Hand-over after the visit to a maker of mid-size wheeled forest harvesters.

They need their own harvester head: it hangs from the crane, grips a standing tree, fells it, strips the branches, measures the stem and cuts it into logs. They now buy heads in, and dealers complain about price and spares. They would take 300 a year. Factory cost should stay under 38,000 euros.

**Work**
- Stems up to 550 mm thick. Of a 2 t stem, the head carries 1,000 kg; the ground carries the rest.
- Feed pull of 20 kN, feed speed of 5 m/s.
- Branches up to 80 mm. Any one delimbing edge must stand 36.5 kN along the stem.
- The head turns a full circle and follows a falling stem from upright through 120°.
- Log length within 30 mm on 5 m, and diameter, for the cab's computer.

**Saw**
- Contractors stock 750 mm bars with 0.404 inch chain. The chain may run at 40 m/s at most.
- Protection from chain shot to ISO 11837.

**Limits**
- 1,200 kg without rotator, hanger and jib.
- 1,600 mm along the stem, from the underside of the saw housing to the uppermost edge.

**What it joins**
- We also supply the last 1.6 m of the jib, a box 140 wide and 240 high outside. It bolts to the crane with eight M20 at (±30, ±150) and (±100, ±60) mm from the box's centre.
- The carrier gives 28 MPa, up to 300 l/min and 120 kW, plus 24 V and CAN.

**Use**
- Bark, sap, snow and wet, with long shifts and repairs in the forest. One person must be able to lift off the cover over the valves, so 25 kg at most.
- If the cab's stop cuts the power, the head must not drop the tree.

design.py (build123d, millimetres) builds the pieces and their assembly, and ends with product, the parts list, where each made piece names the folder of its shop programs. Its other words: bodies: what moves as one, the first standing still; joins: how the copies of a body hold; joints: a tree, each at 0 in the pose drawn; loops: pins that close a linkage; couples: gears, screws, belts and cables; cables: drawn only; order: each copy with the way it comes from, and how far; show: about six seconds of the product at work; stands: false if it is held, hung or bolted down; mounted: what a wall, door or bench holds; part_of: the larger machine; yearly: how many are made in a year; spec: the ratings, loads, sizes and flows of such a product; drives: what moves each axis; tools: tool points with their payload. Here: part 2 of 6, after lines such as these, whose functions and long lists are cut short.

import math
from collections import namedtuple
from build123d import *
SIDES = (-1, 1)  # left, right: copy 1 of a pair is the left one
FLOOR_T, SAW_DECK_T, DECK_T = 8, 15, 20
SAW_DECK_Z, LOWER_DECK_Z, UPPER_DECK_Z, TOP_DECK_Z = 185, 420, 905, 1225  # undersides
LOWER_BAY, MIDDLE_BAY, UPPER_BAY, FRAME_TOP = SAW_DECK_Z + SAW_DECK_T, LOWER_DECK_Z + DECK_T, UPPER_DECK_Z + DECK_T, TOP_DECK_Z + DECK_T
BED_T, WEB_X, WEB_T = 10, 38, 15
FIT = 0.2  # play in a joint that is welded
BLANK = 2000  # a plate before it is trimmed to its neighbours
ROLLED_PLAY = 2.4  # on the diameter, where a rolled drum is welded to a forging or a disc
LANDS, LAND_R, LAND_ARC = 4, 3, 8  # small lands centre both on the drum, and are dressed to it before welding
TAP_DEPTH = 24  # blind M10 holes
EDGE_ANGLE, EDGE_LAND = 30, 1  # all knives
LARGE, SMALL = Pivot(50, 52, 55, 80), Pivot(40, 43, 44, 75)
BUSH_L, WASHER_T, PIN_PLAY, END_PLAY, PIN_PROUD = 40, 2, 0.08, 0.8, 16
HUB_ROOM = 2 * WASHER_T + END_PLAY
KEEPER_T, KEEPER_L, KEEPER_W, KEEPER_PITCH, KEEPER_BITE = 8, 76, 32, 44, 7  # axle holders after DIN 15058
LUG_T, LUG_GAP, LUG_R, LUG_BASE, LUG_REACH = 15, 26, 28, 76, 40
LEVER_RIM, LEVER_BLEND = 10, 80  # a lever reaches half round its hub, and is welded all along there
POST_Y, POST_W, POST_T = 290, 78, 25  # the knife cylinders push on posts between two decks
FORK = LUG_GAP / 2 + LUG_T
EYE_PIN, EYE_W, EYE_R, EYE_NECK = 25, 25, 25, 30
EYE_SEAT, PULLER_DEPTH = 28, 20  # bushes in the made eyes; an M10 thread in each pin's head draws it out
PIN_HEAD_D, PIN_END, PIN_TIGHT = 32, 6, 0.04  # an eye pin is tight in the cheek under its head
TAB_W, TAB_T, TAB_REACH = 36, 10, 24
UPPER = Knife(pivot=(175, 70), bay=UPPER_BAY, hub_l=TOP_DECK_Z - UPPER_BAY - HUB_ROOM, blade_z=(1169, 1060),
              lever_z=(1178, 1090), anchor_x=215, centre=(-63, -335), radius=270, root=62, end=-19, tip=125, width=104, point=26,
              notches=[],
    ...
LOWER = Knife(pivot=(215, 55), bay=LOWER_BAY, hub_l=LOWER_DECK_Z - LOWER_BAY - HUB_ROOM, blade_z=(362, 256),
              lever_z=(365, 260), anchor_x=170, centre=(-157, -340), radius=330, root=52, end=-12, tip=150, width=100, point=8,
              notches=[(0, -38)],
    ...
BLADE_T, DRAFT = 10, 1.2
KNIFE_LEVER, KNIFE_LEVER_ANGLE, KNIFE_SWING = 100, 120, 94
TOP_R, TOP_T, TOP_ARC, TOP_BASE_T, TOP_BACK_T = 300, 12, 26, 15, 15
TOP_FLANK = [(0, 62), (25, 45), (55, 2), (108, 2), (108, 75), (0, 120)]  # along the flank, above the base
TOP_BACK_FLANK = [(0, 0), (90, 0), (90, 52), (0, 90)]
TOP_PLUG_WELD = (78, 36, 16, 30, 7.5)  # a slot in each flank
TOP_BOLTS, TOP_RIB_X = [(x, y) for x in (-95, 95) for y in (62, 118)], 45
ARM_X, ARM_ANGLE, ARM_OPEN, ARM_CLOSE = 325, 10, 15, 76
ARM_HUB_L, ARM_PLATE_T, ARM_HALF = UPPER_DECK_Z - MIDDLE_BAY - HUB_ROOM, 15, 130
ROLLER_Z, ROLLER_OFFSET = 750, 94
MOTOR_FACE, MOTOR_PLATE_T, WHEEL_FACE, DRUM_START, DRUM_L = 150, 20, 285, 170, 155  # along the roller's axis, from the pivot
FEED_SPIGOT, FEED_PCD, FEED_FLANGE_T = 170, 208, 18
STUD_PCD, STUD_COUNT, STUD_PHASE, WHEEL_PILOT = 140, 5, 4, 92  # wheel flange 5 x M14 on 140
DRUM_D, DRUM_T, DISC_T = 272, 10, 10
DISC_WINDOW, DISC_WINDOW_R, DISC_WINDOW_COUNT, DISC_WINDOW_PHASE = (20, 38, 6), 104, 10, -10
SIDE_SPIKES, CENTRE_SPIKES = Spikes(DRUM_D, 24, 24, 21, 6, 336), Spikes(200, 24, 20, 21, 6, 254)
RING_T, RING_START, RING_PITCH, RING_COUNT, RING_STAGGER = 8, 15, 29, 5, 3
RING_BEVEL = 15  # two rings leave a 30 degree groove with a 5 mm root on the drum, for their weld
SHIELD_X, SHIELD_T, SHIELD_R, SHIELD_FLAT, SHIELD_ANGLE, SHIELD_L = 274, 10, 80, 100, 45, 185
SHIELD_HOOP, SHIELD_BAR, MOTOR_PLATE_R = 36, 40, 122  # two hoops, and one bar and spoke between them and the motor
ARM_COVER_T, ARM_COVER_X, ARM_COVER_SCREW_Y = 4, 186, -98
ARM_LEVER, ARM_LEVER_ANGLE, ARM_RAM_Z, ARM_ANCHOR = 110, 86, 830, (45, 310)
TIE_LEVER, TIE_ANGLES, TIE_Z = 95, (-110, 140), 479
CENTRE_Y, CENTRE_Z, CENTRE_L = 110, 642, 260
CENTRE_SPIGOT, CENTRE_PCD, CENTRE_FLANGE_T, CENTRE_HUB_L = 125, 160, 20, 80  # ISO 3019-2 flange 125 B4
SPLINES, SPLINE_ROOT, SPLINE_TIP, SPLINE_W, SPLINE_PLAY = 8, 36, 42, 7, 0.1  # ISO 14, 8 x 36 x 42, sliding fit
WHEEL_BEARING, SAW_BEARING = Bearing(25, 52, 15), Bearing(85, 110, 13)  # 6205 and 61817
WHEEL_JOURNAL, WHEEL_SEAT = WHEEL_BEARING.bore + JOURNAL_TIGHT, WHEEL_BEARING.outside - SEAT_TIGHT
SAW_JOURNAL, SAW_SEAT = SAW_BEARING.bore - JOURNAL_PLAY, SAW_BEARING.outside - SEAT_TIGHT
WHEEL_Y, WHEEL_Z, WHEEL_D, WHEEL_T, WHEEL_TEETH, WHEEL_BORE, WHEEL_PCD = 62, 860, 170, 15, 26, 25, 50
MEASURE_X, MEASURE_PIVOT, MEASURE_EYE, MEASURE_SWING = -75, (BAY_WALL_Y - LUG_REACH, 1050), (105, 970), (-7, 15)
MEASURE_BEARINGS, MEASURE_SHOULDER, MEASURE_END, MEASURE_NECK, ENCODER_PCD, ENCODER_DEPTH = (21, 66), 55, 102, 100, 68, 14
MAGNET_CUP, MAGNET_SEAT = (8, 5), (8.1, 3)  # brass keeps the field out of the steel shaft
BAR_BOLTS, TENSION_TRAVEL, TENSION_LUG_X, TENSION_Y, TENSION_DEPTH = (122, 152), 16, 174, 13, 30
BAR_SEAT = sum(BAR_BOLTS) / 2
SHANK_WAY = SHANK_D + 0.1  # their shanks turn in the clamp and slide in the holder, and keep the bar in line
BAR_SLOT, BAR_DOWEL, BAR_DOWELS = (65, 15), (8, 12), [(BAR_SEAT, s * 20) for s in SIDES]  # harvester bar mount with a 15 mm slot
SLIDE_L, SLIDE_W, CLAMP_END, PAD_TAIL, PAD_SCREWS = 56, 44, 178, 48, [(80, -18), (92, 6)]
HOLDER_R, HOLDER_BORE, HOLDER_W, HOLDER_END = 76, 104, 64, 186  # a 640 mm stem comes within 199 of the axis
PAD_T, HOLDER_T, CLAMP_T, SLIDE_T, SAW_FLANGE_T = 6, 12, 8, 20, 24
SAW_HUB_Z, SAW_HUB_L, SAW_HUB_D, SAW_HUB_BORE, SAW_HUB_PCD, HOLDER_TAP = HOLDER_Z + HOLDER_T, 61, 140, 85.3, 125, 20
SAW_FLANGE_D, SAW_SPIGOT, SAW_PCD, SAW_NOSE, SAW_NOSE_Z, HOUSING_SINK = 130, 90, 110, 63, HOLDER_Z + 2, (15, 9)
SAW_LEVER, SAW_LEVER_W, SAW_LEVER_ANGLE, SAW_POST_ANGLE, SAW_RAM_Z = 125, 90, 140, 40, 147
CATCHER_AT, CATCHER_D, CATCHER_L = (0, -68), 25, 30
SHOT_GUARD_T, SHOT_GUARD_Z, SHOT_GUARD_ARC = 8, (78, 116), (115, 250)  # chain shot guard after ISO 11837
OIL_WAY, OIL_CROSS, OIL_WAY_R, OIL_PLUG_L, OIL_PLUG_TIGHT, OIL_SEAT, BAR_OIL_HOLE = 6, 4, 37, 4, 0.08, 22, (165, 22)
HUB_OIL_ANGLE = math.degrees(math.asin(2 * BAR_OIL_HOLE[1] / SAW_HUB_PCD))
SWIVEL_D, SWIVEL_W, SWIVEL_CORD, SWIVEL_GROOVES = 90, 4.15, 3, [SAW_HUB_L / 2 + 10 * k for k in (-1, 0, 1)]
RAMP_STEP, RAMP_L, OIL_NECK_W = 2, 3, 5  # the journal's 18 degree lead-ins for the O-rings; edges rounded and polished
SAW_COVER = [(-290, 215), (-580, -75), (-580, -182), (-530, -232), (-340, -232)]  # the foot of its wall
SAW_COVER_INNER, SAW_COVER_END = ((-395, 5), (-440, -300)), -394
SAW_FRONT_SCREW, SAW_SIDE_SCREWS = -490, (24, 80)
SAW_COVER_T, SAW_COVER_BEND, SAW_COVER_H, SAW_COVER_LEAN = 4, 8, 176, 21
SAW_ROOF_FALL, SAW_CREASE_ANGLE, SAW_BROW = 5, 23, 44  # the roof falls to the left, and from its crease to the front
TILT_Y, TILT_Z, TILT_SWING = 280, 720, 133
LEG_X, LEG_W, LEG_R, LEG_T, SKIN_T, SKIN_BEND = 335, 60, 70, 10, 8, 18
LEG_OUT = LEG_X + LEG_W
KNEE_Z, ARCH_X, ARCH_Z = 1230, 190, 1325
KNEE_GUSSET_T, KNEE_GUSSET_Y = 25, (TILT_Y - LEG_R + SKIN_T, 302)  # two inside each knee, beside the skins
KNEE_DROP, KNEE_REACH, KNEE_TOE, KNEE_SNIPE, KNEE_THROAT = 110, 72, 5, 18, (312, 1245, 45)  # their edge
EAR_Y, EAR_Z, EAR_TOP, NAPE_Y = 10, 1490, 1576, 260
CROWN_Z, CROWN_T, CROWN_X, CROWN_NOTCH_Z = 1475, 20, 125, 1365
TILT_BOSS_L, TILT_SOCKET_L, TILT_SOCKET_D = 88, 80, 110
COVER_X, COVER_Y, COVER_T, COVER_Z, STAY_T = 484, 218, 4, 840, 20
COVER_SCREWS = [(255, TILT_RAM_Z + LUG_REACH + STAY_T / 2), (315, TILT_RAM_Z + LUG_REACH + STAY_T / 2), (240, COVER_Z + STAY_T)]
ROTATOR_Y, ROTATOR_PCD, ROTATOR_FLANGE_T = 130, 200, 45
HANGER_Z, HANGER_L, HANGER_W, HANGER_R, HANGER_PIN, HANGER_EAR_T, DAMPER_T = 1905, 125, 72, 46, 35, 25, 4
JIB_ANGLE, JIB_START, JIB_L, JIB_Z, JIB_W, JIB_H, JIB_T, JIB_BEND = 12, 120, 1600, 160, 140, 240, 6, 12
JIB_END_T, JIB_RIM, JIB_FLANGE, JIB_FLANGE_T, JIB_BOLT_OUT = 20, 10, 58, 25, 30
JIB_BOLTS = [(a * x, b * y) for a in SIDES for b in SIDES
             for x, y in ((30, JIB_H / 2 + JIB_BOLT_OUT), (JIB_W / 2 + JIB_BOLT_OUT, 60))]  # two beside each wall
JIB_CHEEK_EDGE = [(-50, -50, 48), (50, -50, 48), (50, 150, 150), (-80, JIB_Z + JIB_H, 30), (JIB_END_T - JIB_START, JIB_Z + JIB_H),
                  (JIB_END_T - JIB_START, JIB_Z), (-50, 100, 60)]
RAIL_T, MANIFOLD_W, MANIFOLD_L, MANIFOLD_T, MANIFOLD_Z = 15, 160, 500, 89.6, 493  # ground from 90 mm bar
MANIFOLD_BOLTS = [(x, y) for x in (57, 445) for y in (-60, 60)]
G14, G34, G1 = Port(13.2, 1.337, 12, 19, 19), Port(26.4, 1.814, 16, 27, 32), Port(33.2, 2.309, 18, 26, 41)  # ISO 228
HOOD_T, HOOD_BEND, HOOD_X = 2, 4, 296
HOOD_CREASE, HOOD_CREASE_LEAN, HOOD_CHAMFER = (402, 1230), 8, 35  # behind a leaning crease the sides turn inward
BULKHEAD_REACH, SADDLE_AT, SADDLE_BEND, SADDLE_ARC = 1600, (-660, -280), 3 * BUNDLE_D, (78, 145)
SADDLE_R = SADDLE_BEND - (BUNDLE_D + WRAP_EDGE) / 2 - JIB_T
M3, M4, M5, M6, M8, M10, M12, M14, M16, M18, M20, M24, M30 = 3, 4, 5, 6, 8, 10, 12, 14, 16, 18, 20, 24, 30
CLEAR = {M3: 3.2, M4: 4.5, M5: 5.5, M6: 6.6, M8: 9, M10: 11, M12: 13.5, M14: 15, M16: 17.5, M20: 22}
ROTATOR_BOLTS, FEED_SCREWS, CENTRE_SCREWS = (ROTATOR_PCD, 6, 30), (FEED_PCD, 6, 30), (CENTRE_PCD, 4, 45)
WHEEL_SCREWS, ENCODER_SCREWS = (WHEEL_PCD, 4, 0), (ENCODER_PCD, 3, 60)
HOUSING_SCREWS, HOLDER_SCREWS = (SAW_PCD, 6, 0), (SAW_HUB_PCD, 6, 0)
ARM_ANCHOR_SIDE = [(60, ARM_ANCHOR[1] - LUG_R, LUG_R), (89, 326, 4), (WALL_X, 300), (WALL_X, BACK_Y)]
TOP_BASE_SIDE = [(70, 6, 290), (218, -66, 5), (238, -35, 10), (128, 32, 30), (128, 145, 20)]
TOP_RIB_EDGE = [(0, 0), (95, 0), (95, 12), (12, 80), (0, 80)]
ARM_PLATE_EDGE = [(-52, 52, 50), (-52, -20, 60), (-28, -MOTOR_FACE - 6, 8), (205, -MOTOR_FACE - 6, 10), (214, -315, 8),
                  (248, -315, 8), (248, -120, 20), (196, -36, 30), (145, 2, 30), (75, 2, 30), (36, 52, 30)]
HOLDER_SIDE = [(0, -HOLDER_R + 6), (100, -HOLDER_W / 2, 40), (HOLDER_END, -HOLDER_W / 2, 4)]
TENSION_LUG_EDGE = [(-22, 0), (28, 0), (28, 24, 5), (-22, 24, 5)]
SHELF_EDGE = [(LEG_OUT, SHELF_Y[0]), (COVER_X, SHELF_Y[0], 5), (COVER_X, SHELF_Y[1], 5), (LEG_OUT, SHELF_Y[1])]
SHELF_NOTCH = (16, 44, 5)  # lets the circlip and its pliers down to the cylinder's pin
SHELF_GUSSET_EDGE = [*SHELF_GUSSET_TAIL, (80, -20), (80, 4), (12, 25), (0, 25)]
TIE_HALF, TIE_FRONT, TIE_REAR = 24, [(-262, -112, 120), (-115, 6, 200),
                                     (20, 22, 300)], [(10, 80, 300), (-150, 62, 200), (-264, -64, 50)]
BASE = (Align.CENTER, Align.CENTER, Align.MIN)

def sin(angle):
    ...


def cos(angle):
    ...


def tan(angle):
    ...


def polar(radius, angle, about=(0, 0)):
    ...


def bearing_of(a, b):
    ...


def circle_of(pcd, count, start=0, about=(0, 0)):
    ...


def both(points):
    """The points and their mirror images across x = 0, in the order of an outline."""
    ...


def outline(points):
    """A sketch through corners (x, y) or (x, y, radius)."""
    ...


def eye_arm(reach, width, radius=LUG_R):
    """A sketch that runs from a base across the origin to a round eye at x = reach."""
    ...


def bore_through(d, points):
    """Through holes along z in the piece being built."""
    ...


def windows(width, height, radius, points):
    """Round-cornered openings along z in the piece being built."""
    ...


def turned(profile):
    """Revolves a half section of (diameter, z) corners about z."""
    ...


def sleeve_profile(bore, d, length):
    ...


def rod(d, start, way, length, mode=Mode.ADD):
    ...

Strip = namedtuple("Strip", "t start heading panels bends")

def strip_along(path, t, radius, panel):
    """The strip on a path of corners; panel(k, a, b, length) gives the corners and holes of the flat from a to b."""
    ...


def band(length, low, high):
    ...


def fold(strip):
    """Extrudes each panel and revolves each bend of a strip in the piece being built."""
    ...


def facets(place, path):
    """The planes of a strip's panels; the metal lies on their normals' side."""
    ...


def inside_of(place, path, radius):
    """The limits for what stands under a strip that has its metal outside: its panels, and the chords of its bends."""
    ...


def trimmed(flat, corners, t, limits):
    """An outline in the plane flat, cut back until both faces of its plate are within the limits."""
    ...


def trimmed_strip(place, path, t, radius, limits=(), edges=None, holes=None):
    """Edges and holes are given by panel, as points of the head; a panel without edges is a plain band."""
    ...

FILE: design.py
def make_cylinder_lug():
    with BuildPart() as plate:
        extrude(eye_arm(LUG_REACH, LUG_BASE), LUG_T)
        bore_through(EYE_PIN, [(LUG_REACH, 0)])
    return plate.part


def anchor_post(knife):
    with BuildPart() as post:
        extrude(outline(both([(POST_W / 2, knife.bay), (POST_W / 2, knife.bay + knife.hub_l + HUB_ROOM)])), POST_T)
    return post.part


def make_upper_post():
    return anchor_post(UPPER)


def make_lower_post():
    return anchor_post(LOWER)


def make_arm_anchor():  # bridges the roller walls and takes both arm cylinders
    with BuildPart() as anchor:
        extrude(outline(both(ARM_ANCHOR_SIDE)), LUG_T)
        bore_through(EYE_PIN, both([ARM_ANCHOR]))
    return anchor.part


def make_saw_post():
    with BuildPart() as post:
        extrude(outline(both([(45, FLOOR_T), (45, SAW_DECK_Z)])), LUG_T)
    return post.part


def make_tab():  # takes a cover's screw
    with BuildPart() as tab:
        extrude(eye_arm(TAB_REACH, TAB_W, TAB_W / 2 - 2), TAB_T)
        bore_through(M10, [(TAB_REACH, 0)])
    return tab.part


def make_manifold_rail():
    with BuildPart() as rail:
        with BuildSketch():
            RectangleRounded(MANIFOLD_W + 10, 50, 8)
        extrude(amount=RAIL_T)
        bore_through(M12, both([(MANIFOLD_BOLTS[1][1], 0)]))
    return rail.part


# ---------------------------------------------------------------- pivots

def hub_profile(pivot, length):
    return [(pivot.seat + 2, 0), (pivot.hub - 2, 0), (pivot.hub, 1), (pivot.hub, length - 1), (pivot.hub - 2, length),
            (pivot.seat + 2, length), (pivot.seat, length - 1),
            (pivot.seat, length - BUSH_L), (pivot.bore, length - BUSH_L), (pivot.bore, BUSH_L), (pivot.seat, BUSH_L),
            (pivot.seat, 1)]


def hub(pivot, length):
    with BuildPart() as tube:
        turned(hub_profile(pivot, length))
        rod(M6, (0, 0, length / 2), (1, 0, 0), pivot.hub, Mode.SUBTRACT)
    return tube.part


def make_upper_knife_hub():
    return hub(SMALL, UPPER.hub_l)


def make_lower_knife_hub():
    return hub(SMALL, LOWER.hub_l)


def make_arm_hub():
    return hub(LARGE, ARM_HUB_L)


def make_tilt_boss():
    return hub(LARGE, TILT_BOSS_L)


def pivot_pin_profile(pivot, grip, head=0):
    """The keeper's slot begins at z = 0; the pin runs down from there."""
    d = pivot.pin - PIN_PLAY
    foot = [(0, -grip - 8), (head - 2, -grip - 8), (head, -grip - 7), (head, -grip),
            (d, -grip)] if head else [(0, -grip), (d - 3, -grip), (d, 3 - grip)]
    return [*foot, (d, PIN_PROUD - 3), (d - 3, PIN_PROUD), (0, PIN_PROUD)]


def pivot_pin(pivot, grip, head=0):
    with BuildPart() as pin:
        turned(pivot_pin_profile(pivot, grip, head))
        with Locations((pivot.pin / 2 - KEEPER_BITE - FIT, 0, -FIT)):
            Box(pivot.pin, pivot.pin, KEEPER_T + 2 * FIT, align=(Align.MIN, Align.CENTER, Align.MIN), mode=Mode.SUBTRACT)
    return pin.part


ARM_PIN = (LARGE, UPPER_BAY - LOWER_DECK_Z)
UPPER_PIN = (SMALL, FRAME_TOP - UPPER_DECK_Z)
LOWER_PIN = (SMALL, MIDDLE_BAY - SAW_DECK_Z)
TILT_PIN = (LARGE, TILT_SOCKET_L + WASHER_T + TILT_BOSS_L + END_PLAY, 65)


def make_arm_pin():
    return pivot_pin(*ARM_PIN)


def make_upper_knife_pin():
    return pivot_pin(*UPPER_PIN)


def make_lower_knife_pin():
    return pivot_pin(*LOWER_PIN)


def make_tilt_pin():
    return pivot_pin(*TILT_PIN)


def make_keeper():
    with BuildPart() as keeper:
        with BuildSketch():
            RectangleRounded(KEEPER_W, KEEPER_L, 5)
        extrude(amount=KEEPER_T)
        bore_through(CLEAR[M10], [(0, s * KEEPER_PITCH / 2) for s in SIDES])
    return keeper.part


def thrust_washer(pivot):
    with BuildPart() as washer:
        Cylinder(pivot.hub / 2 - 1, WASHER_T, align=BASE)
        bore_through(pivot.pin + 0.5, [(0, 0)])
    return washer.part


def make_large_thrust_washer():
    return thrust_washer(LARGE)


def make_small_thrust_washer():
    return thrust_washer(SMALL)


CLIP_25, CLIP_85 = (23.9, 1.2, 1.3, 3, 4.4), (81.5, 3, 3.15, 7.8, 8.7)  # DIN 471: groove, thickness, groove width, ring width, lug
EYE_PIN_PROFILE = [(0, -FORK - PIN_END), (PIN_HEAD_D - 2, -FORK - PIN_END), (PIN_HEAD_D, 1 - FORK - PIN_END),
                   (PIN_HEAD_D, -FORK), (EYE_PIN + PIN_TIGHT, -FORK),
                   (EYE_PIN + PIN_TIGHT, LUG_T - FORK - 3), (EYE_PIN - PIN_PLAY, LUG_T - FORK - 1),
                   (EYE_PIN - PIN_PLAY, FORK + PIN_END - 2), (EYE_PIN - 2, FORK + PIN_END), (0, FORK + PIN_END)]
EYE_PIN_GROOVE = FORK + 0.4


def clip_groove(clip, z):
    revolve(Plane.XZ * outline([(clip[0] / 2, z), (clip[0], z), (clip[0], z + clip[2]), (clip[0] / 2, z + clip[2])]), Axis.Z,
            mode=Mode.SUBTRACT)


def make_eye_pin():
    with BuildPart() as pin:
        turned(EYE_PIN_PROFILE)
        clip_groove(CLIP_25, EYE_PIN_GROOVE)
        rod(M10, (0, 0, -FORK - PIN_END), (0, 0, 1), PULLER_DEPTH, Mode.SUBTRACT)
    return pin.part


def lever(pivot, reach):
    with BuildPart() as plate:
        with BuildSketch():
            add(outline(across([(0, pivot.hub / 2 + LEVER_RIM), (reach - LUG_R, LUG_R, LEVER_BLEND), (reach, LUG_R)])))
            with Locations((reach, 0)):
                Circle(LUG_R)
        extrude(amount=LUG_T)
        bore_through(pivot.hub + FIT, [(0, 0)])
        bore_through(EYE_PIN, [(reach, 0)])
    return plate.part


def make_knife_lever():
    return lever(SMALL, KNIFE_LEVER)


def make_arm_lever():
    return lever(LARGE, ARM_LEVER)


def make_tie_lever():
    return lever(LARGE, TIE_LEVER)


TIE_EYES = [polar(TIE_LEVER, angle, (s * ARM_X, 0)) for s, angle in zip(SIDES, TIE_ANGLES)]
TIE_NIPPLES = [((x + s * LUG_R, y, EYE_W / 2), (s, 0, 0)) for s, (x, y) in zip(SIDES, TIE_EYES)]


def make_tie_link():
    (x0, y0), (x1, y1) = TIE_EYES
    with BuildPart() as link:
        extrude(outline([(x0, y0 - TIE_HALF), *TIE_FRONT, (x1, y1 - TIE_HALF), (x1, y1 + TIE_HALF), *TIE_REAR,
                         (x0, y0 + TIE_HALF)]), EYE_W)
        with Locations(*TIE_EYES):
            Cylinder(LUG_R, EYE_W, align=BASE)
        bore_through(EYE_SEAT, TIE_EYES)
        for mouth, way in TIE_NIPPLES:
            rod(M6, mouth, -Vector(way), LUG_R, Mode.SUBTRACT)
    return link.part


# ---------------------------------------------------------------- knives

def radial(knife, angle):
    """The upright plane across the blade: x is the radius, y the height. Past the end of the roll it moves on along the flat tip."""
    way = max(angle, knife.end)
    plane = Plane(origin=(*knife.centre, 0), x_dir=(*polar(1, way), 0), z_dir=(*polar(1, way - 90), 0))
    return plane.offset(knife.radius * math.radians(way - angle))


def arm_section(knife, angle, inner, outer, depth, height, full):
    middle, half = (inner + outer) / 2, (outer - inner) / 2
    with BuildSketch(radial(knife, angle)) as sketch:
        with BuildLine():
            for reach in (height, -depth):
                for s in SIDES:
                    Bezier((middle + s * half, 0), (middle + s * (half - abs(reach) * full * tan(2 * DRAFT)), full * reach),
                           (middle + s * full * half, reach), (middle, reach))
        make_face()
    return sketch.sketch


def knife_arm(knife):
    """A cast beam that flares into the hub and runs out as a rib behind the blade; the mould parts in z = 0."""
    lean, seat = 150 * tan(DRAFT), knife.radius + BLADE_T + FIT / 2
    with BuildPart() as arm:
        loft([arm_section(knife, *row) for row in knife.rows])
        blade_seat = outline([(seat - 60, -150), (seat + lean, -150), (seat, 0), (seat + lean, 150), (seat - 60, 150)])
        revolve(radial(knife, knife.end) * blade_seat, Axis((*knife.centre, 0), (0, 0, 1)), 100 - knife.end, mode=Mode.SUBTRACT)
        extrude(radial(knife, knife.end) * blade_seat, knife.tip, mode=Mode.SUBTRACT)
        for centre, r in [((0, 0), (SMALL.hub + FIT) / 2), *[(notch, 9) for notch in knife.notches]]:  # the saddle for the hub, and room for its weld
            revolve(Pos(centre) * (Plane.YZ * outline([(0, -150), (r + lean, -150), (r, 0), (r + lean, 150), (0, 150)])),
                    Axis((*centre, 0), (0, 0, 1)), mode=Mode.SUBTRACT)
    return arm.part


def make_upper_knife_arm():
    return knife_arm(UPPER)


def make_lower_knife_arm():
    return knife_arm(LOWER)


def blade_tip(knife):
    return across([(0, -knife.width / 2), (knife.tip, -knife.point / 2, knife.point / 2)])


def tip_edge(knife, s):
    """The plane across the upper or lower edge of a blade's tip: x through the plate, y away from it."""
    along = Vector(*polar(knife.tip, knife.end - 90), s * (knife.point - knife.width) / 2)
    return Plane(origin=Vector(*polar(knife.radius, knife.end, knife.centre), s * knife.width / 2) + along / 2,
                 x_dir=(*polar(1, knife.end), 0), z_dir=along * s)


GROUND_OFF = [(EDGE_LAND - 5 * tan(EDGE_ANGLE), 5), (EDGE_LAND + 30 * tan(EDGE_ANGLE), -30), (EDGE_LAND + 30 * tan(EDGE_ANGLE), 5)]


def blade(knife):
    """Rolled wear plate with an edge at top and bottom, so that it delimbs in both feed directions."""
    r, half, bevel = knife.radius, knife.width / 2, (BLADE_T - EDGE_LAND) / tan(EDGE_ANGLE)
    section = radial(knife, knife.end) * outline([(r, -half), (r + EDGE_LAND, -half), (r + BLADE_T, bevel - half),
                                                  (r + BLADE_T, half - bevel), (r + EDGE_LAND, half), (r, half)])
    onward, inward = (*polar(1, knife.end - 90), 0), (*polar(-1, knife.end), 0)
    with BuildPart() as plate:
        extrude(section, knife.tip, dir=onward)
        extrude(Plane(origin=(*polar(r, knife.end, knife.centre), 0), x_dir=onward, z_dir=inward) * outline(blade_tip(knife)),
                2 * BLADE_T, both=True, mode=Mode.INTERSECT)
        revolve(section, Axis((*knife.centre, 0), (0, 0, 1)), knife.root - knife.end)
        for s in SIDES:
            extrude(tip_edge(knife, s) * outline(GROUND_OFF), knife.tip, both=True, mode=Mode.SUBTRACT)
    return plate.part


def make_upper_blade():
    return blade(UPPER)


def make_lower_blade():
    return blade(LOWER)


def arched_strip(radius, t, flank, holes=()):
    """A rolled middle between two flat flanks, round the stem's axis."""
    length = max(p[0] for p in flank)
    start = polar(length, -TOP_ARC, polar(radius, 90 - TOP_ARC, (0, -TOP_R)))
    return Strip(t, start, 180 - TOP_ARC,
                 [(length, [[(length - x, y) for x, y in flank]], [(length - x, *rest) for x, *rest in holes]),
                  (length, [flank], holes)], [(-2 * TOP_ARC, radius)])


def flank_edge(s):
    """The plane across the sloping edge of the top knife's flank: x through the plate, z along the edge."""
    (length, low), (_, high) = TOP_FLANK[-2:]
    corner = polar(TOP_R, 90 - s * TOP_ARC, (0, -TOP_R))
    return Plane(origin=(*corner, high), x_dir=(*polar(1, 90 - s * TOP_ARC), 0),
                 z_dir=Vector(s * length * cos(TOP_ARC), -length * sin(TOP_ARC), low - high) * s)


def make_top_blade():
    wedge = outline(GROUND_OFF)
    start = 90 - TOP_ARC - 10
    with BuildPart() as plate:
        fold(arched_strip(TOP_R, TOP_T, TOP_FLANK, [TOP_PLUG_WELD]))
        crest = Plane(origin=(*polar(TOP_R, start, (0, -TOP_R)), TOP_FLANK[-1][1]), x_dir=(*polar(1, start), 0),
                      z_dir=(*polar(1, start - 90), 0))
        revolve(crest * wedge, Axis((0, -TOP_R, 0), (0, 0, 1)), 180 - 2 * start, mode=Mode.SUBTRACT)
        for s in SIDES:
            extrude(flank_edge(s) * wedge, 140, both=True, mode=Mode.SUBTRACT)
    return plate.part


def make_top_knife_back():
    with BuildPart() as back:
        fold(arched_strip(TOP_R + TOP_T, TOP_BACK_T, TOP_BACK_FLANK))
    return back.part


def make_top_knife_base():
    with BuildPart() as base:
        extrude(outline(both(TOP_BASE_SIDE)), TOP_BASE_T)
        bore_through(CLEAR[M16], TOP_BOLTS)
    return base.part


def make_top_knife_rib():
    with BuildPart() as rib:
        extrude(outline(TOP_RIB_EDGE), TOP_BACK_T)
    return rib.part


# ---------------------------------------------------------------- roller arms and rollers

def make_arm_plate():
    with BuildPart() as plate:
        extrude(outline(ARM_PLATE_EDGE), ARM_PLATE_T)
        bore_through(LARGE.hub + FIT, [(0, 0)])
    return plate.part


def shield_strip():
    arc_end = polar(SHIELD_R, SHIELD_ANGLE, (SHIELD_X - SHIELD_R, SHIELD_FLAT / 2))
    tail = (ARM_HALF - arc_end[1] - SHIELD_T * sin(SHIELD_ANGLE)) / cos(SHIELD_ANGLE)
    x, z = polar(tail, 90 + SHIELD_ANGLE, arc_end)
    near, far = SHIELD_HOOP, SHIELD_L - SHIELD_HOOP
    low, high = ((SHIELD_FLAT + s * SHIELD_BAR) / 2 for s in SIDES)
    lip = (tail, [band(tail, 0, near), band(tail, far, SHIELD_L)], [])
    middle = (SHIELD_FLAT, [[(0, 0), (SHIELD_FLAT, 0), (SHIELD_FLAT, near), (high, near, 20), (high, far, 20), (SHIELD_FLAT, far),
                             (SHIELD_FLAT, SHIELD_L), (0, SHIELD_L), (0, far), (low, far, 20), (low, near, 20), (0, near)]], [])
    return Strip(SHIELD_T, (x, -z), 90 - SHIELD_ANGLE, [lip, middle, lip], [(-SHIELD_ANGLE, SHIELD_R)] * 2)


def make_roller_guard():
    with BuildPart() as guard:
        fold(shield_strip())
    return guard.part


def make_motor_plate():
    rim = ROLLER_OFFSET + MOTOR_PLATE_R
    with BuildPart() as plate:
        extrude(outline(across([(-26, -ARM_HALF), (ROLLER_OFFSET + 55, -ARM_HALF), (rim, -62, 50), (rim, -SHIELD_BAR / 2, 15),
                                (SHIELD_X, -SHIELD_BAR / 2)])), MOTOR_PLATE_T)
        bore_through(FEED_SPIGOT + 2 * FIT, [(ROLLER_OFFSET, 0)])
        bore_through(M12, circle_of(*FEED_SCREWS, (ROLLER_OFFSET, 0)))
    return plate.part


def make_arm_web():
    with BuildPart() as web:
        extrude(outline(band(MOTOR_FACE - MOTOR_PLATE_T - LARGE.hub / 2, -ARM_HALF, ARM_HALF)), BED_T)
    return web.part


def arm_cover_strip():
    half, start = ARM_HALF - 1, MOTOR_PLATE_T - MOTOR_FACE + 6
    screws = [(ARM_COVER_SCREW_Y - start, s * (ARM_HALF - TAB_REACH), 11) for s in SIDES]
    return strip_along([(ARM_COVER_X, start), (ARM_COVER_X, -42), (140, -8)], ARM_COVER_T, 8,
                       lambda k, a, b, length: ([band(length, -half, half)], [] if k else screws))


def make_motor_cover():
    with BuildPart() as cover:
        fold(arm_cover_strip())
    return cover.part


def drum(d, length):
    with BuildPart() as shell:
        with BuildSketch():
            Circle(d / 2)
            Circle(d / 2 - DRUM_T, mode=Mode.SUBTRACT)
        extrude(amount=length)
    return shell.part


def make_side_drum():
    return drum(DRUM_D, DRUM_L)


def make_centre_drum():
    return drum(CENTRE_SPIKES.bore, CENTRE_L)


def drum_end(drum_d):
    with BuildSketch() as end:
        Circle((drum_d - ROLLED_PLAY) / 2 - DRUM_T)
        with PolarLocations((drum_d - FIT) / 2 - DRUM_T - LAND_R, LANDS):
            Circle(LAND_R)
    return end.sketch


def make_roller_disc():
    with BuildPart() as disc:
        with BuildSketch():
            add(drum_end(DRUM_D))
            with PolarLocations(DISC_WINDOW_R, DISC_WINDOW_COUNT, DISC_WINDOW_PHASE):
                RectangleRounded(*DISC_WINDOW, mode=Mode.SUBTRACT)
        extrude(amount=DISC_T)
        bore_through(WHEEL_PILOT + 2 * FIT, [(0, 0)])
        bore_through(CLEAR[M14], circle_of(STUD_PCD, STUD_COUNT))
        bore_through(M10, [polar(STUD_PCD / 2, -180 / STUD_COUNT)])  # a screw here pushes the roller off its flange
    return disc.part

def spike_ring(spikes):
    """One row of conical spikes, forged with its band; the dies part in z = 0."""
    half, inner, outer = spikes.width / 2, spikes.bore + ROLLED_PLAY, spikes.bore + 2 * RING_T
    lean, foot = 2 * half * tan(5), spikes.bore / 2 + RING_T / 2
    crest = half - (outer - inner - 2 * lean) / 2 * tan(RING_BEVEL)
    with BuildPart() as spike:
        for reach, d in ((foot, spikes.root), (spikes.over / 2, spikes.tip)):
            with BuildSketch(Plane.YZ.offset(reach)):
                Ellipse(d / 2 + 1, d / 2)  # a little longer the way it pulls
        loft(ruled=True)
    with BuildPart() as land:
        with BuildSketch():
            with BuildLine(mode=Mode.PRIVATE) as middle:
                CenterArc((0, 0), (spikes.bore + FIT) / 2 + LAND_R, -LAND_ARC / 2, LAND_ARC)
            SlotArc(middle.edge(), 2 * LAND_R)
        extrude(amount=3 * LAND_R, taper=7)
        mirror(about=Plane.XY)
    with BuildPart() as ring:
        turned([(inner, 0), (inner + lean, -half, 2), (outer - lean, -crest, 2), (outer, 0), (outer - lean, crest, 2),
                (inner + lean, half, 2)])
        with PolarLocations(0, spikes.count, 180 / spikes.count):
            add(spike.part)
        with PolarLocations(0, LANDS, 180 / spikes.count):
            add(land.part)
    return ring.part


def make_side_spike_ring():
    return spike_ring(SIDE_SPIKES)


def make_centre_spike_ring():
    return spike_ring(CENTRE_SPIKES)


CENTRE_BOSS_D = 70


def make_centre_disc():
    with BuildPart() as disc:
        extrude(drum_end(CENTRE_SPIKES.bore), LUG_T)
        bore_through(CENTRE_BOSS_D + FIT, [(0, 0)])
    return disc.part


def spline_teeth(tip, width):
    with BuildSketch() as sketch:
        with PolarLocations(SPLINE_ROOT / 2, SPLINES):
            Rectangle(tip - SPLINE_ROOT, width)
    return sketch.sketch


def make_centre_hub():
    with BuildPart() as boss:
        turned(sleeve_profile(SPLINE_ROOT, CENTRE_BOSS_D, CENTRE_HUB_L))
        extrude(spline_teeth(SPLINE_TIP, SPLINE_W), CENTRE_HUB_L, mode=Mode.SUBTRACT)
    return boss.part


# ---------------------------------------------------------------- measuring unit

def make_measuring_wheel():
    step = 360 / WHEEL_TEETH
    tooth = [(WHEEL_D / 2 - 12, -0.4), (WHEEL_D / 2, -0.06), (WHEEL_D / 2, 0.06), (WHEEL_D / 2 - 12, 0.4)]
    with BuildPart() as wheel:
        extrude(outline([polar(r, (k + share) * step) for k in range(WHEEL_TEETH) for r, share in tooth]), WHEEL_T)
        bore_through(WHEEL_BORE, [(0, 0)])
        bore_through(CLEAR[M8], circle_of(*WHEEL_SCREWS))
    return wheel.part


MEASURE_SHAFT = [(0, -12), (23, -12), (WHEEL_BORE - 0.05, -11), (WHEEL_BORE - 0.05, 0), (70, 0), (70, 10), (35, 10), (35, 19.5),
                 (32, MEASURE_BEARINGS[0]), (WHEEL_JOURNAL, MEASURE_BEARINGS[0]), (WHEEL_JOURNAL, 87), (23, 88), (0, 88)]
MEASURE_GROOVE = MEASURE_BEARINGS[1] + WHEEL_BEARING.width
MEASURE_HOUSING = [(72, 2), (124, 2), (130, 5), (130, MEASURE_SHOULDER - 6), (118, MEASURE_SHOULDER),
                   (MEASURE_NECK, MEASURE_SHOULDER), (MEASURE_NECK, MEASURE_END - 2), (MEASURE_NECK - 4, MEASURE_END),
                   (54, MEASURE_END), (WHEEL_SEAT, MEASURE_END - 1), (WHEEL_SEAT, MEASURE_BEARINGS[1]),
                   (46, MEASURE_BEARINGS[1]), (46, MEASURE_BEARINGS[0] + WHEEL_BEARING.width),
                   (WHEEL_SEAT, MEASURE_BEARINGS[0] + WHEEL_BEARING.width), (WHEEL_SEAT, 12.5), (53, 12), (72, 12)]


def make_measuring_shaft():
    with BuildPart() as shaft:
        turned(MEASURE_SHAFT)
        clip_groove(CLIP_25, MEASURE_GROOVE)
        bore_through(M8, circle_of(*WHEEL_SCREWS))
        rod(MAGNET_SEAT[0], (0, 0, MEASURE_SHAFT[-1][1]), (0, 0, -1), MAGNET_SEAT[1], Mode.SUBTRACT)  # the encoder's magnet
    return shaft.part


def make_measuring_housing():
    with BuildPart() as housing:
        turned(MEASURE_HOUSING)
        for x, y in circle_of(*ENCODER_SCREWS):
            rod(M5, (x, y, MEASURE_END), (0, 0, -1), ENCODER_DEPTH, Mode.SUBTRACT)
    return housing.part


def make_measuring_arm():
    (py, pz), (ey, ez) = MEASURE_PIVOT, MEASURE_EYE
    with BuildPart() as arm:
        extrude(outline([(WHEEL_Y - 30, WHEEL_Z), (WHEEL_Y + 38, WHEEL_Z), (ey + 10, ez), (py + 24, pz), (py - 24, pz)]), EYE_W)
        with Locations(MEASURE_PIVOT, MEASURE_EYE):
            Cylinder(LUG_R, EYE_W, align=BASE)
        bore_through(MEASURE_NECK + FIT, [(WHEEL_Y, WHEEL_Z)])
        bore_through(EYE_SEAT, [MEASURE_PIVOT, MEASURE_EYE])
    return arm.part


# ---------------------------------------------------------------- saw

SAW_MOTOR_SCREWS = [polar(SAW_PCD / 2, angle) for angle in (30, 150, 210, 330)]
HOUSING_END, HOUSING_SHOULDER = SAW_NOSE_Z - LOWER_BAY, SAW_HUB_Z + SAW_HUB_L - LOWER_BAY
HOUSING_GROOVE, HOUSING_OIL_Z = SAW_HUB_Z - CLIP_85[2] - LOWER_BAY, SAW_HUB_Z + SWIVEL_GROOVES[1] - LOWER_BAY
SAW_HOUSING = [(SAW_NOSE + 1, HOUSING_END), (SAW_JOURNAL - RAMP_STEP, HOUSING_END), (SAW_JOURNAL, HOUSING_END + RAMP_L),
               (SAW_JOURNAL, HOUSING_SHOULDER), (SAW_SPIGOT, HOUSING_SHOULDER), (SAW_SPIGOT, 0), (SAW_FLANGE_D - 2, 0),
               (SAW_FLANGE_D, 1), (SAW_FLANGE_D, SAW_FLANGE_T - 1), (SAW_FLANGE_D - 2, SAW_FLANGE_T),
               (SAW_NOSE + 1, SAW_FLANGE_T), (SAW_NOSE, SAW_FLANGE_T - 0.5), (SAW_NOSE, HOUSING_END + 0.5)]
OIL_INLET = (0, SAW_FLANGE_D / 2 - 1, SAW_FLANGE_T / 2)
HUB_OIL_HOLE = polar(SAW_HUB_PCD / 2, HUB_OIL_ANGLE)
# An oil way: its mouth, direction, diameter and depth; the first of each piece is plugged
HOUSING_OIL_WAYS = [((0, OIL_WAY_R, SAW_FLANGE_T), (0, 0, -1), OIL_WAY, SAW_FLANGE_T - HOUSING_OIL_Z + 0.5),
                    (OIL_INLET, (0, -1, 0), OIL_CROSS, OIL_INLET[1] - OIL_WAY_R + 1),
                    ((0, SAW_JOURNAL / 2, HOUSING_OIL_Z + 0.5), (0, -1, 0), OIL_CROSS, SAW_JOURNAL / 2 - OIL_WAY_R + 2)]
HUB_OIL_WAYS = [((*polar(SAW_HUB_D / 2, HUB_OIL_ANGLE), SWIVEL_GROOVES[1]), (*polar(-1, HUB_OIL_ANGLE), 0), OIL_WAY,
                 (SAW_HUB_D - SAW_HUB_BORE) / 2 + 3),
                ((*HUB_OIL_HOLE, 0), (0, 0, 1), OIL_CROSS, SWIVEL_GROOVES[1] + 1)]


def journal_neck(middle, width=0):
    """The half section of a shallow neck; its ramps run on past the journal's surface."""
    floor = sorted({middle + s * width / 2 for s in SIDES})
    return [(SAW_JOURNAL + RAMP_STEP, floor[0] - 2 * RAMP_L), *[(SAW_JOURNAL - RAMP_STEP, z) for z in floor],
            (SAW_JOURNAL + RAMP_STEP, floor[-1] + 2 * RAMP_L)]


# The necks lead the O-rings out of the circlip's groove, on its unloaded flank, and past the mouth of the oil hole
HOUSING_NECKS = [journal_neck(HOUSING_GROOVE + CLIP_85[2]), journal_neck(HOUSING_OIL_WAYS[-1][0][2], OIL_NECK_W)]


def drilled_way(d, depth, pointed):
    with BuildPart() as way:
        turned([(0, -d / 4), (d, -d / 4), (d, depth - pointed * d / 2 * tan(20)), (0, depth)])
    return way.part


def oil_ways(ways):
    """Drills them in the piece being built."""
    for mouth, way, d, depth in ways:
        add(Plane(origin=mouth, z_dir=way) * drilled_way(d, depth, True), mode=Mode.SUBTRACT)


def make_saw_housing():  # holds the motor's nose inside, and the hub's bearings outside
    with BuildPart() as housing:
        turned(SAW_HOUSING)
        clip_groove(CLIP_85, HOUSING_GROOVE)
        for neck in HOUSING_NECKS:
            revolve(Plane.XZ * outline([(d / 2, z) for d, z in neck]), Axis.Z, mode=Mode.SUBTRACT)
        bore_through(CLEAR[M8], circle_of(*HOUSING_SCREWS))
        for x, y in circle_of(*HOUSING_SCREWS):
            rod(HOUSING_SINK[0], (x, y, SAW_FLANGE_T), (0, 0, -1), HOUSING_SINK[1], Mode.SUBTRACT)
        bore_through(M10, SAW_MOTOR_SCREWS)
        rod(OIL_SEAT, OIL_INLET, (0, 1, 0), 2, Mode.SUBTRACT)
        rod(G14.d, OIL_INLET, (0, -1, 0), G14.bottom, Mode.SUBTRACT)
        oil_ways(HOUSING_OIL_WAYS)
    return housing.part


def saw_hub_profile():
    """Both ends are alike; the shoulders bear on the bearings' outer rings only."""
    seat = [(SAW_HUB_BORE, SAW_BEARING.width + 1), (HOLDER_BORE, SAW_BEARING.width + 1), (HOLDER_BORE, SAW_BEARING.width),
            (SAW_SEAT, SAW_BEARING.width), (SAW_SEAT, 1)]
    return [*sleeve_profile(SAW_SEAT, SAW_HUB_D, SAW_HUB_L)[:6], *[(d, SAW_HUB_L - z) for d, z in seat[::-1]], *seat]


def make_saw_hub():
    with BuildPart() as sleeve:
        turned(saw_hub_profile())
        with Locations(*[(0, 0, z) for z in SWIVEL_GROOVES]):
            Cylinder(SWIVEL_D / 2, SWIVEL_W, mode=Mode.SUBTRACT)
        for x, y in circle_of(*HOLDER_SCREWS):
            rod(M8, (x, y, 0), (0, 0, 1), HOLDER_TAP, Mode.SUBTRACT)
        oil_ways(HUB_OIL_WAYS)
    return sleeve.part


def make_saw_lever():
    with BuildPart() as plate:
        extrude(eye_arm(SAW_LEVER, SAW_LEVER_W), EYE_W)
        bore_through(SAW_HUB_D + FIT, [(0, 0)])
        bore_through(EYE_SEAT, [(SAW_LEVER, 0)])
    return plate.part


def slot(length, width, centre):
    """A sketch of a slot along x, with length between the centres of its ends."""
    with BuildSketch() as sketch:
        with Locations(centre):
            SlotCenterToCenter(length, width)
    return sketch.sketch


BOLT_SLOT_L = BAR_BOLTS[1] - BAR_BOLTS[0] + TENSION_TRAVEL


def sunk_holes(points):
    """For M8 countersunk screws from below, in the piece being built."""
    with Locations(*[Plane(origin=point, z_dir=(0, 0, -1)) for point in points]):
        CounterSinkHole(CLEAR[M8] / 2, CLEAR[M8], HOLDER_T + 1, 90)


def make_bar_holder(slot_w=SHANK_WAY):
    with BuildPart() as holder:
        with BuildSketch():
            Circle(HOLDER_R)
            add(outline(across(HOLDER_SIDE)))
            with Locations(CATCHER_AT):
                Circle(CATCHER_D / 2 + 3)
        extrude(amount=HOLDER_T)
        extrude(slot(BOLT_SLOT_L, slot_w, (BAR_SEAT, 0)), HOLDER_T, mode=Mode.SUBTRACT)
        bore_through(HOLDER_BORE, [(0, 0)])
        sunk_holes(circle_of(*HOLDER_SCREWS))
        bore_through(M10, [CATCHER_AT])
        bore_through(M8, PAD_SCREWS)
        bore_through(OIL_WAY, [HUB_OIL_HOLE])
    return holder.part


def make_shot_guard():  # swings with the bar, so it stays behind the sprocket
    start, stop = SHOT_GUARD_ARC
    with BuildPart() as guard:
        revolve(Plane.XZ.rotated((0, 0, start)) * Pos(HOLDER_R + FIT, 0) * outline(band(SHOT_GUARD_T, *SHOT_GUARD_Z)), Axis.Z,
                stop - start)
    return guard.part


def bar_block(start, stop, width, t):
    """A plate along the bar, in the piece being built."""
    extrude(outline(across([(start, width / 2, 4), (stop, width / 2, 4)])), t)


def bar_pad_blank():
    with BuildPart() as pad:
        bar_block(PAD_TAIL, HOLDER_END, HOLDER_W, PAD_T)
        extrude(slot(BOLT_SLOT_L, BAR_SLOT[1], (BAR_SEAT, 0)), PAD_T, mode=Mode.SUBTRACT)
        extrude(slot(TENSION_TRAVEL, OIL_WAY, BAR_OIL_HOLE), PAD_T, mode=Mode.SUBTRACT)
        sunk_holes(PAD_SCREWS)
    return pad.part


def make_bar_pad():  # its groove leads the oil to a slot that meets the bar's oil hole at every tension
    (start, _), (stop, y) = HUB_OIL_HOLE, BAR_OIL_HOLE
    with BuildPart() as pad:
        add(bar_pad_blank())
        extrude(Pos(0, 0, PAD_T / 2) * slot(stop - start, OIL_WAY, ((start + stop) / 2, y)), PAD_T, mode=Mode.SUBTRACT)
    return pad.part


def make_bar_clamp(hole_d=SHANK_WAY):  # its dowels take the bar along with the slide
    with BuildPart() as clamp:
        bar_block(BAR_SEAT - SLIDE_L / 2, CLAMP_END, HOLDER_W, CLAMP_T)
        bore_through(hole_d, [(x, 0) for x in BAR_BOLTS])
        bore_through(BAR_DOWEL[0], BAR_DOWELS)
    return clamp.part


SLIDE_END = BAR_SEAT + SLIDE_L / 2


def make_tension_slide():
    with BuildPart() as slide:
        bar_block(SLIDE_END - SLIDE_L, SLIDE_END, SLIDE_W, SLIDE_T)
        bore_through(M12, [(x, 0) for x in BAR_BOLTS])
        rod(M8, (SLIDE_END, TENSION_Y, SLIDE_T / 2), (-1, 0, 0), TENSION_DEPTH, Mode.SUBTRACT)
    return slide.part


def make_tension_lug():
    with BuildPart() as plate:
        extrude(outline(TENSION_LUG_EDGE), TAB_T)
        bore_through(CLEAR[M8], [(TENSION_Y, SLIDE_T / 2)])
    return plate.part


CATCHER = [(10.5, 0), (CATCHER_D - 2, 0), (CATCHER_D, 1), (CATCHER_D, CATCHER_L - 1), (CATCHER_D - 2, CATCHER_L),
           (10.5, CATCHER_L)]


def make_chain_catcher():
    with BuildPart() as catcher:
        turned(CATCHER)
    return catcher.part


SAW_WALL_PATH = [(x * cos(SAW_COVER_LEAN), y) for x, y in SAW_COVER]
SAW_ROOF_PATH = [(400, 0), (0, 0), polar(-200, SAW_BROW)]


def saw_cover_room():
    """Over the deck, under the roof, and clear of the decks above, so that the cover lifts off."""
    return [Plane(origin=(0, 0, LOWER_BAY), z_dir=DOWN), Plane.YZ.offset(SAW_COVER_END),
            *inside_of(SAW_ROOF, SAW_ROOF_PATH, SAW_COVER_BEND)]


def saw_cover_strip():
    return trimmed_strip(SAW_WALL, SAW_WALL_PATH, SAW_COVER_T, SAW_COVER_BEND, [*saw_cover_room(), -Plane(SAW_COVER_SIDE)],
                         holes={3: [(*spot(SAW_FRONT_TAB, (TAB_REACH, 0, 0)), CLEAR[M10])]})


def make_saw_cover_wall():
    with BuildPart() as wall:
        fold(saw_cover_strip())
    return wall.part


def make_saw_cover_side():
    with BuildPart() as side:
        extrude(outline(trimmed(Plane(SAW_COVER_SIDE), band(BLANK, -BLANK, BLANK), SAW_COVER_T,
                                [*saw_cover_room(), *facets(SAW_WALL, SAW_WALL_PATH)])), SAW_COVER_T)
        bore_through(CLEAR[M10], [(x, TAB_REACH) for x in SAW_SIDE_SCREWS])
    return side.part


def saw_roof_strip():
    eaves = [wall.offset(SAW_COVER_T) for wall in facets(SAW_WALL, SAW_WALL_PATH)]
    return trimmed_strip(SAW_ROOF, SAW_ROOF_PATH, SAW_COVER_T, SAW_COVER_BEND,
                         [*eaves, Plane.YZ.offset(SAW_COVER_END), -Plane(SAW_COVER_SIDE)])


def make_saw_cover_roof():
    with BuildPart() as roof:
        fold(saw_roof_strip())
    return roof.part


# ---------------------------------------------------------------- tilt frame

FRONT_PATH = [(TILT_Y - LEG_R, TILT_Z + LEG_R), (TILT_Y - LEG_R, KNEE_Z), (EAR_Y, EAR_Z), (EAR_Y, EAR_TOP)]
REAR_PATH = [(TILT_Y + LEG_R - SKIN_T, TILT_Z + LEG_R), (TILT_Y + LEG_R - SKIN_T, KNEE_Z), (NAPE_Y - SKIN_T, CROWN_Z - 3)]
FRONT_LEAN, REAR_LEAN = (bearing_of(*path[1:3]) - 90 for path in (FRONT_PATH, REAR_PATH))
SHOULDER = ((LEG_OUT - LEG_T, KNEE_Z), (176, CROWN_Z - SKIN_T * 0.66))
ARCH_PATH = [(LEG_X + LEG_T, KNEE_Z), (ARCH_X, ARCH_Z + 5)]


def box_front(z):
    """The inner faces of the tilt frame's two skins at a height above the knee."""
    return FRONT_PATH[1][0] + SKIN_T / cos(FRONT_LEAN) - (z - KNEE_Z) * tan(FRONT_LEAN)


def box_rear(z):
    return REAR_PATH[1][0] - (z - KNEE_Z) * tan(REAR_LEAN)


def across(points):
    return [*points, *[(p[0], -p[1], *p[2:]) for p in reversed(points)]]


def skin_panel(k, a, b, length, horns):
    def at(x, z, *radius):
        return ((z - a[1]) * length / (b[1] - a[1]), x, *radius)
    if k == 0:
        return [band(length, LEG_X, LEG_OUT), band(length, -LEG_OUT, -LEG_X)], []
    if k == 2:
        return [[(0, s * CROWN_X), (0, s * 200), (length, s * 186, 20), (length, s * 134, 20)]
                for s in SIDES], [(length - 22, s * 160, 16) for s in SIDES]
    shoulder = [at(302, 1360, 20), at(302, 1424, 4), at(274, 1406, 15), at(232, 1447, 60)] if horns else [at(302, 1360, 20)]
    return [across([at(ARCH_X, ARCH_Z, 30), (0, LEG_X), (0, LEG_OUT), *shoulder, (length, 200), (length, CROWN_X),
                    at(CROWN_X, CROWN_NOTCH_Z, 20)])], []


def front_skin_strip():
    return strip_along(FRONT_PATH, SKIN_T, SKIN_BEND, lambda *flat: skin_panel(*flat, True))


def rear_skin_strip():
    return strip_along(REAR_PATH, SKIN_T, SKIN_BEND, lambda *flat: skin_panel(*flat, False))


def make_tilt_front_skin():
    with BuildPart() as skin:
        fold(front_skin_strip())
    return skin.part


def make_tilt_rear_skin():
    with BuildPart() as skin:
        fold(rear_skin_strip())
    return skin.part


def make_leg_plate():
    half, top = LEG_R - SKIN_T, KNEE_Z - TILT_Z
    with BuildPart() as plate:
        extrude(outline(both([(LEG_R, -LEG_R, LEG_R - 5), (LEG_R, LEG_R), (half, LEG_R), (half, top - 6), (half - 2, top)])),
                LEG_T)
        bore_through(LARGE.hub + FIT, [(0, 0)])
    return plate.part


def box_plate(a, b):
    """A flat plate between the two skins, with its underside running from a to b (x, z)."""
    length = math.dist(a, b)
    rise = SKIN_T * abs(b[0] - a[0]) / length
    with BuildPart() as plate:
        extrude(outline([(0, box_front(a[1])), (length, box_front(b[1])), (length, box_rear(b[1] + rise)),
                         (0, box_rear(a[1] + rise))]), SKIN_T)
    return plate.part


def make_shoulder_plate():
    return box_plate(*SHOULDER)


def arch_strip():
    def panel(k, a, b, length):
        def span(point):
            low = point[1] if abs(point[0]) > LEG_X - 1 else ARCH_Z + 2
            return box_front(low), box_rear(low + SKIN_T + 3 * (low > ARCH_Z))
        return [[(0, -span(a)[0]), (length, -span(b)[0]), (length, -span(b)[1]), (0, -span(a)[1])]], []
    return strip_along(both(ARCH_PATH), SKIN_T, SKIN_BEND, panel)


def make_arch_liner():
    with BuildPart() as liner:
        fold(arch_strip())
    return liner.part


def make_knee_gusset():  # carries the tilt cylinder's moment from leg to arch; the knee's weld toes are ground smooth
    slope = bearing_of(*ARCH_PATH)
    heel, toe = (polar(reach, slope, ARCH_PATH[0]) for reach in (KNEE_SNIPE, KNEE_REACH))
    with BuildPart() as gusset:
        extrude(outline([(LEG_X, KNEE_Z), (LEG_X, KNEE_Z - KNEE_DROP), (LEG_X - KNEE_TOE, KNEE_Z - KNEE_DROP), KNEE_THROAT,
                         polar(KNEE_TOE, slope + 90, toe), toe, heel]), KNEE_GUSSET_T)
    return gusset.part


ARCH_TOP = ARCH_Z + 5 + SKIN_T


def make_crown_rib():
    with BuildPart() as rib:
        extrude(outline([(box_front(ARCH_TOP), ARCH_TOP), (box_rear(ARCH_TOP), ARCH_TOP), (box_rear(CROWN_Z), CROWN_Z),
                         (box_front(CROWN_Z), CROWN_Z)]), LEG_T)
    return rib.part


def make_crown_web():
    with BuildPart() as web:
        extrude(outline(both([(CROWN_X, ARCH_TOP), (CROWN_X, CROWN_Z)])), LEG_T)
    return web.part


def make_crown_plate():
    front = box_front(CROWN_Z)
    with BuildPart() as plate:
        extrude(outline(both([(CROWN_X - FIT, EAR_Y - 8, 10), (CROWN_X - FIT, front), (195, front), (195, NAPE_Y + 8, 15)])),
                CROWN_T)
        bore_through(CLEAR[M16], circle_of(*ROTATOR_BOLTS, (0, ROTATOR_Y)))
        bore_through(100.5, [(0, ROTATOR_Y)])  # the rotator's pilot
    return plate.part


def make_tilt_shelf():
    with BuildPart() as shelf:
        extrude(outline(SHELF_EDGE), STAY_T)
        windows(2 * SHELF_NOTCH[0], *SHELF_NOTCH[1:], [(LEG_OUT, TILT_Y)])
        for y, _ in COVER_SCREWS[:2]:
            rod(M10, (COVER_X, y, STAY_T / 2), (-1, 0, 0), TAP_DEPTH, Mode.SUBTRACT)
    return shelf.part


def make_shelf_gusset():
    with BuildPart() as gusset:
        extrude(outline(SHELF_GUSSET_EDGE), STAY_T)
    return gusset.part


def make_cover_stay():
    y = COVER_SCREWS[2][0]
    with BuildPart() as stay:
        extrude(outline([(LEG_OUT, y - 14), (COVER_X, y - 14), (COVER_X, y + 14), (LEG_OUT, y + 14)]), STAY_T)
        rod(M10, (COVER_X, y, STAY_T / 2), (-1, 0, 0), TAP_DEPTH, Mode.SUBTRACT)
    return stay.part


COVER_TOP = COVER_SCREWS[0][1] + 15


def tilt_cover_strip(s):
    def panel(k, a, b, length):
        return [band(length, *sorted((s * COVER_Z, s * COVER_TOP)))], [(y - a[1], s * z, 11) for y, z in COVER_SCREWS if k]
    return strip_along([(LEG_OUT + 2, COVER_Y), (COVER_X, COVER_Y), (COVER_X, 360)], COVER_T, 8, panel)


def make_left_tilt_cover():
    with BuildPart() as cover:
        fold(tilt_cover_strip(-1))
    return cover.part


def make_right_tilt_cover():
    with BuildPart() as cover:
        fold(tilt_cover_strip(1))
    return cover.part


# ---------------------------------------------------------------- end of the jib

def jib_strip():
    def panel(k, a, b, length):
        return [band(length, JIB_START, JIB_START + JIB_L)], []
    return strip_along(both([(-JIB_W / 2, 0), (-JIB_W / 2, JIB_H / 2)]), JIB_T, JIB_BEND, panel)


def make_jib_half():  # two of them are welded along the neutral axis
    with BuildPart() as half:
        fold(jib_strip())
    return half.part


def jib_end(rim, thickness, d, holes):
    with BuildPart() as plate:
        with BuildSketch():
            RectangleRounded(JIB_W + 2 * rim, JIB_H + 2 * rim, 20)
        extrude(amount=thickness)
        bore_through(d, holes)
    return plate.part


def make_jib_end_plate():
    return jib_end(JIB_RIM, JIB_END_T, G14.d, [(x, z - JIB_Z - JIB_H / 2) for x, y, z in JIB_PORTS])


def make_jib_flange():  # bolts to the crane's extension
    with BuildPart() as flange:
        add(jib_end(JIB_FLANGE, JIB_FLANGE_T, CLEAR[M20], JIB_BOLTS))
        windows(JIB_W - 40, JIB_H - 40, 20, [(0, 0)])
    return flange.part


def make_jib_cheek():
    with BuildPart() as cheek:
        extrude(outline(JIB_CHEEK_EDGE), HANGER_EAR_T)
        bore_through(HANGER_PIN, [(0, 0)])
    return cheek.part


def make_hose_saddle():
    with BuildPart() as saddle:
        revolve(Plane.XZ.rotated((0, 0, SADDLE_ARC[0])) * Pos(SADDLE_R, 0) * outline(band(JIB_T, 0, JIB_W)), Axis.Z,
                SADDLE_ARC[1] - SADDLE_ARC[0])
    return saddle.part


def make_saddle_cheek():
    (start, stop), top = SADDLE_ARC, JIB_Z + JIB_H / 3 - SADDLE_AT[1]
    with BuildPart() as cheek:
        extrude(outline([(0, 0), (*polar(SADDLE_BEND + 30, start - 2), 30), (20, top, 10), (-180, top, 10),
                         (*polar(SADDLE_BEND + 30, stop + 2), 30)]), JIB_T)
        bore_through(2 * (SADDLE_R - JIB_RIM), [(0, 0)])
    return cheek.part


# ---------------------------------------------------------------- hood, tank, manifold and control module


HOOD_SIDE = [(HOOD_X - HOOD_T, -300), (HOOD_X - HOOD_T, 0), polar(400, 90 + HOOD_CHAMFER, (HOOD_X - HOOD_T, 0))]
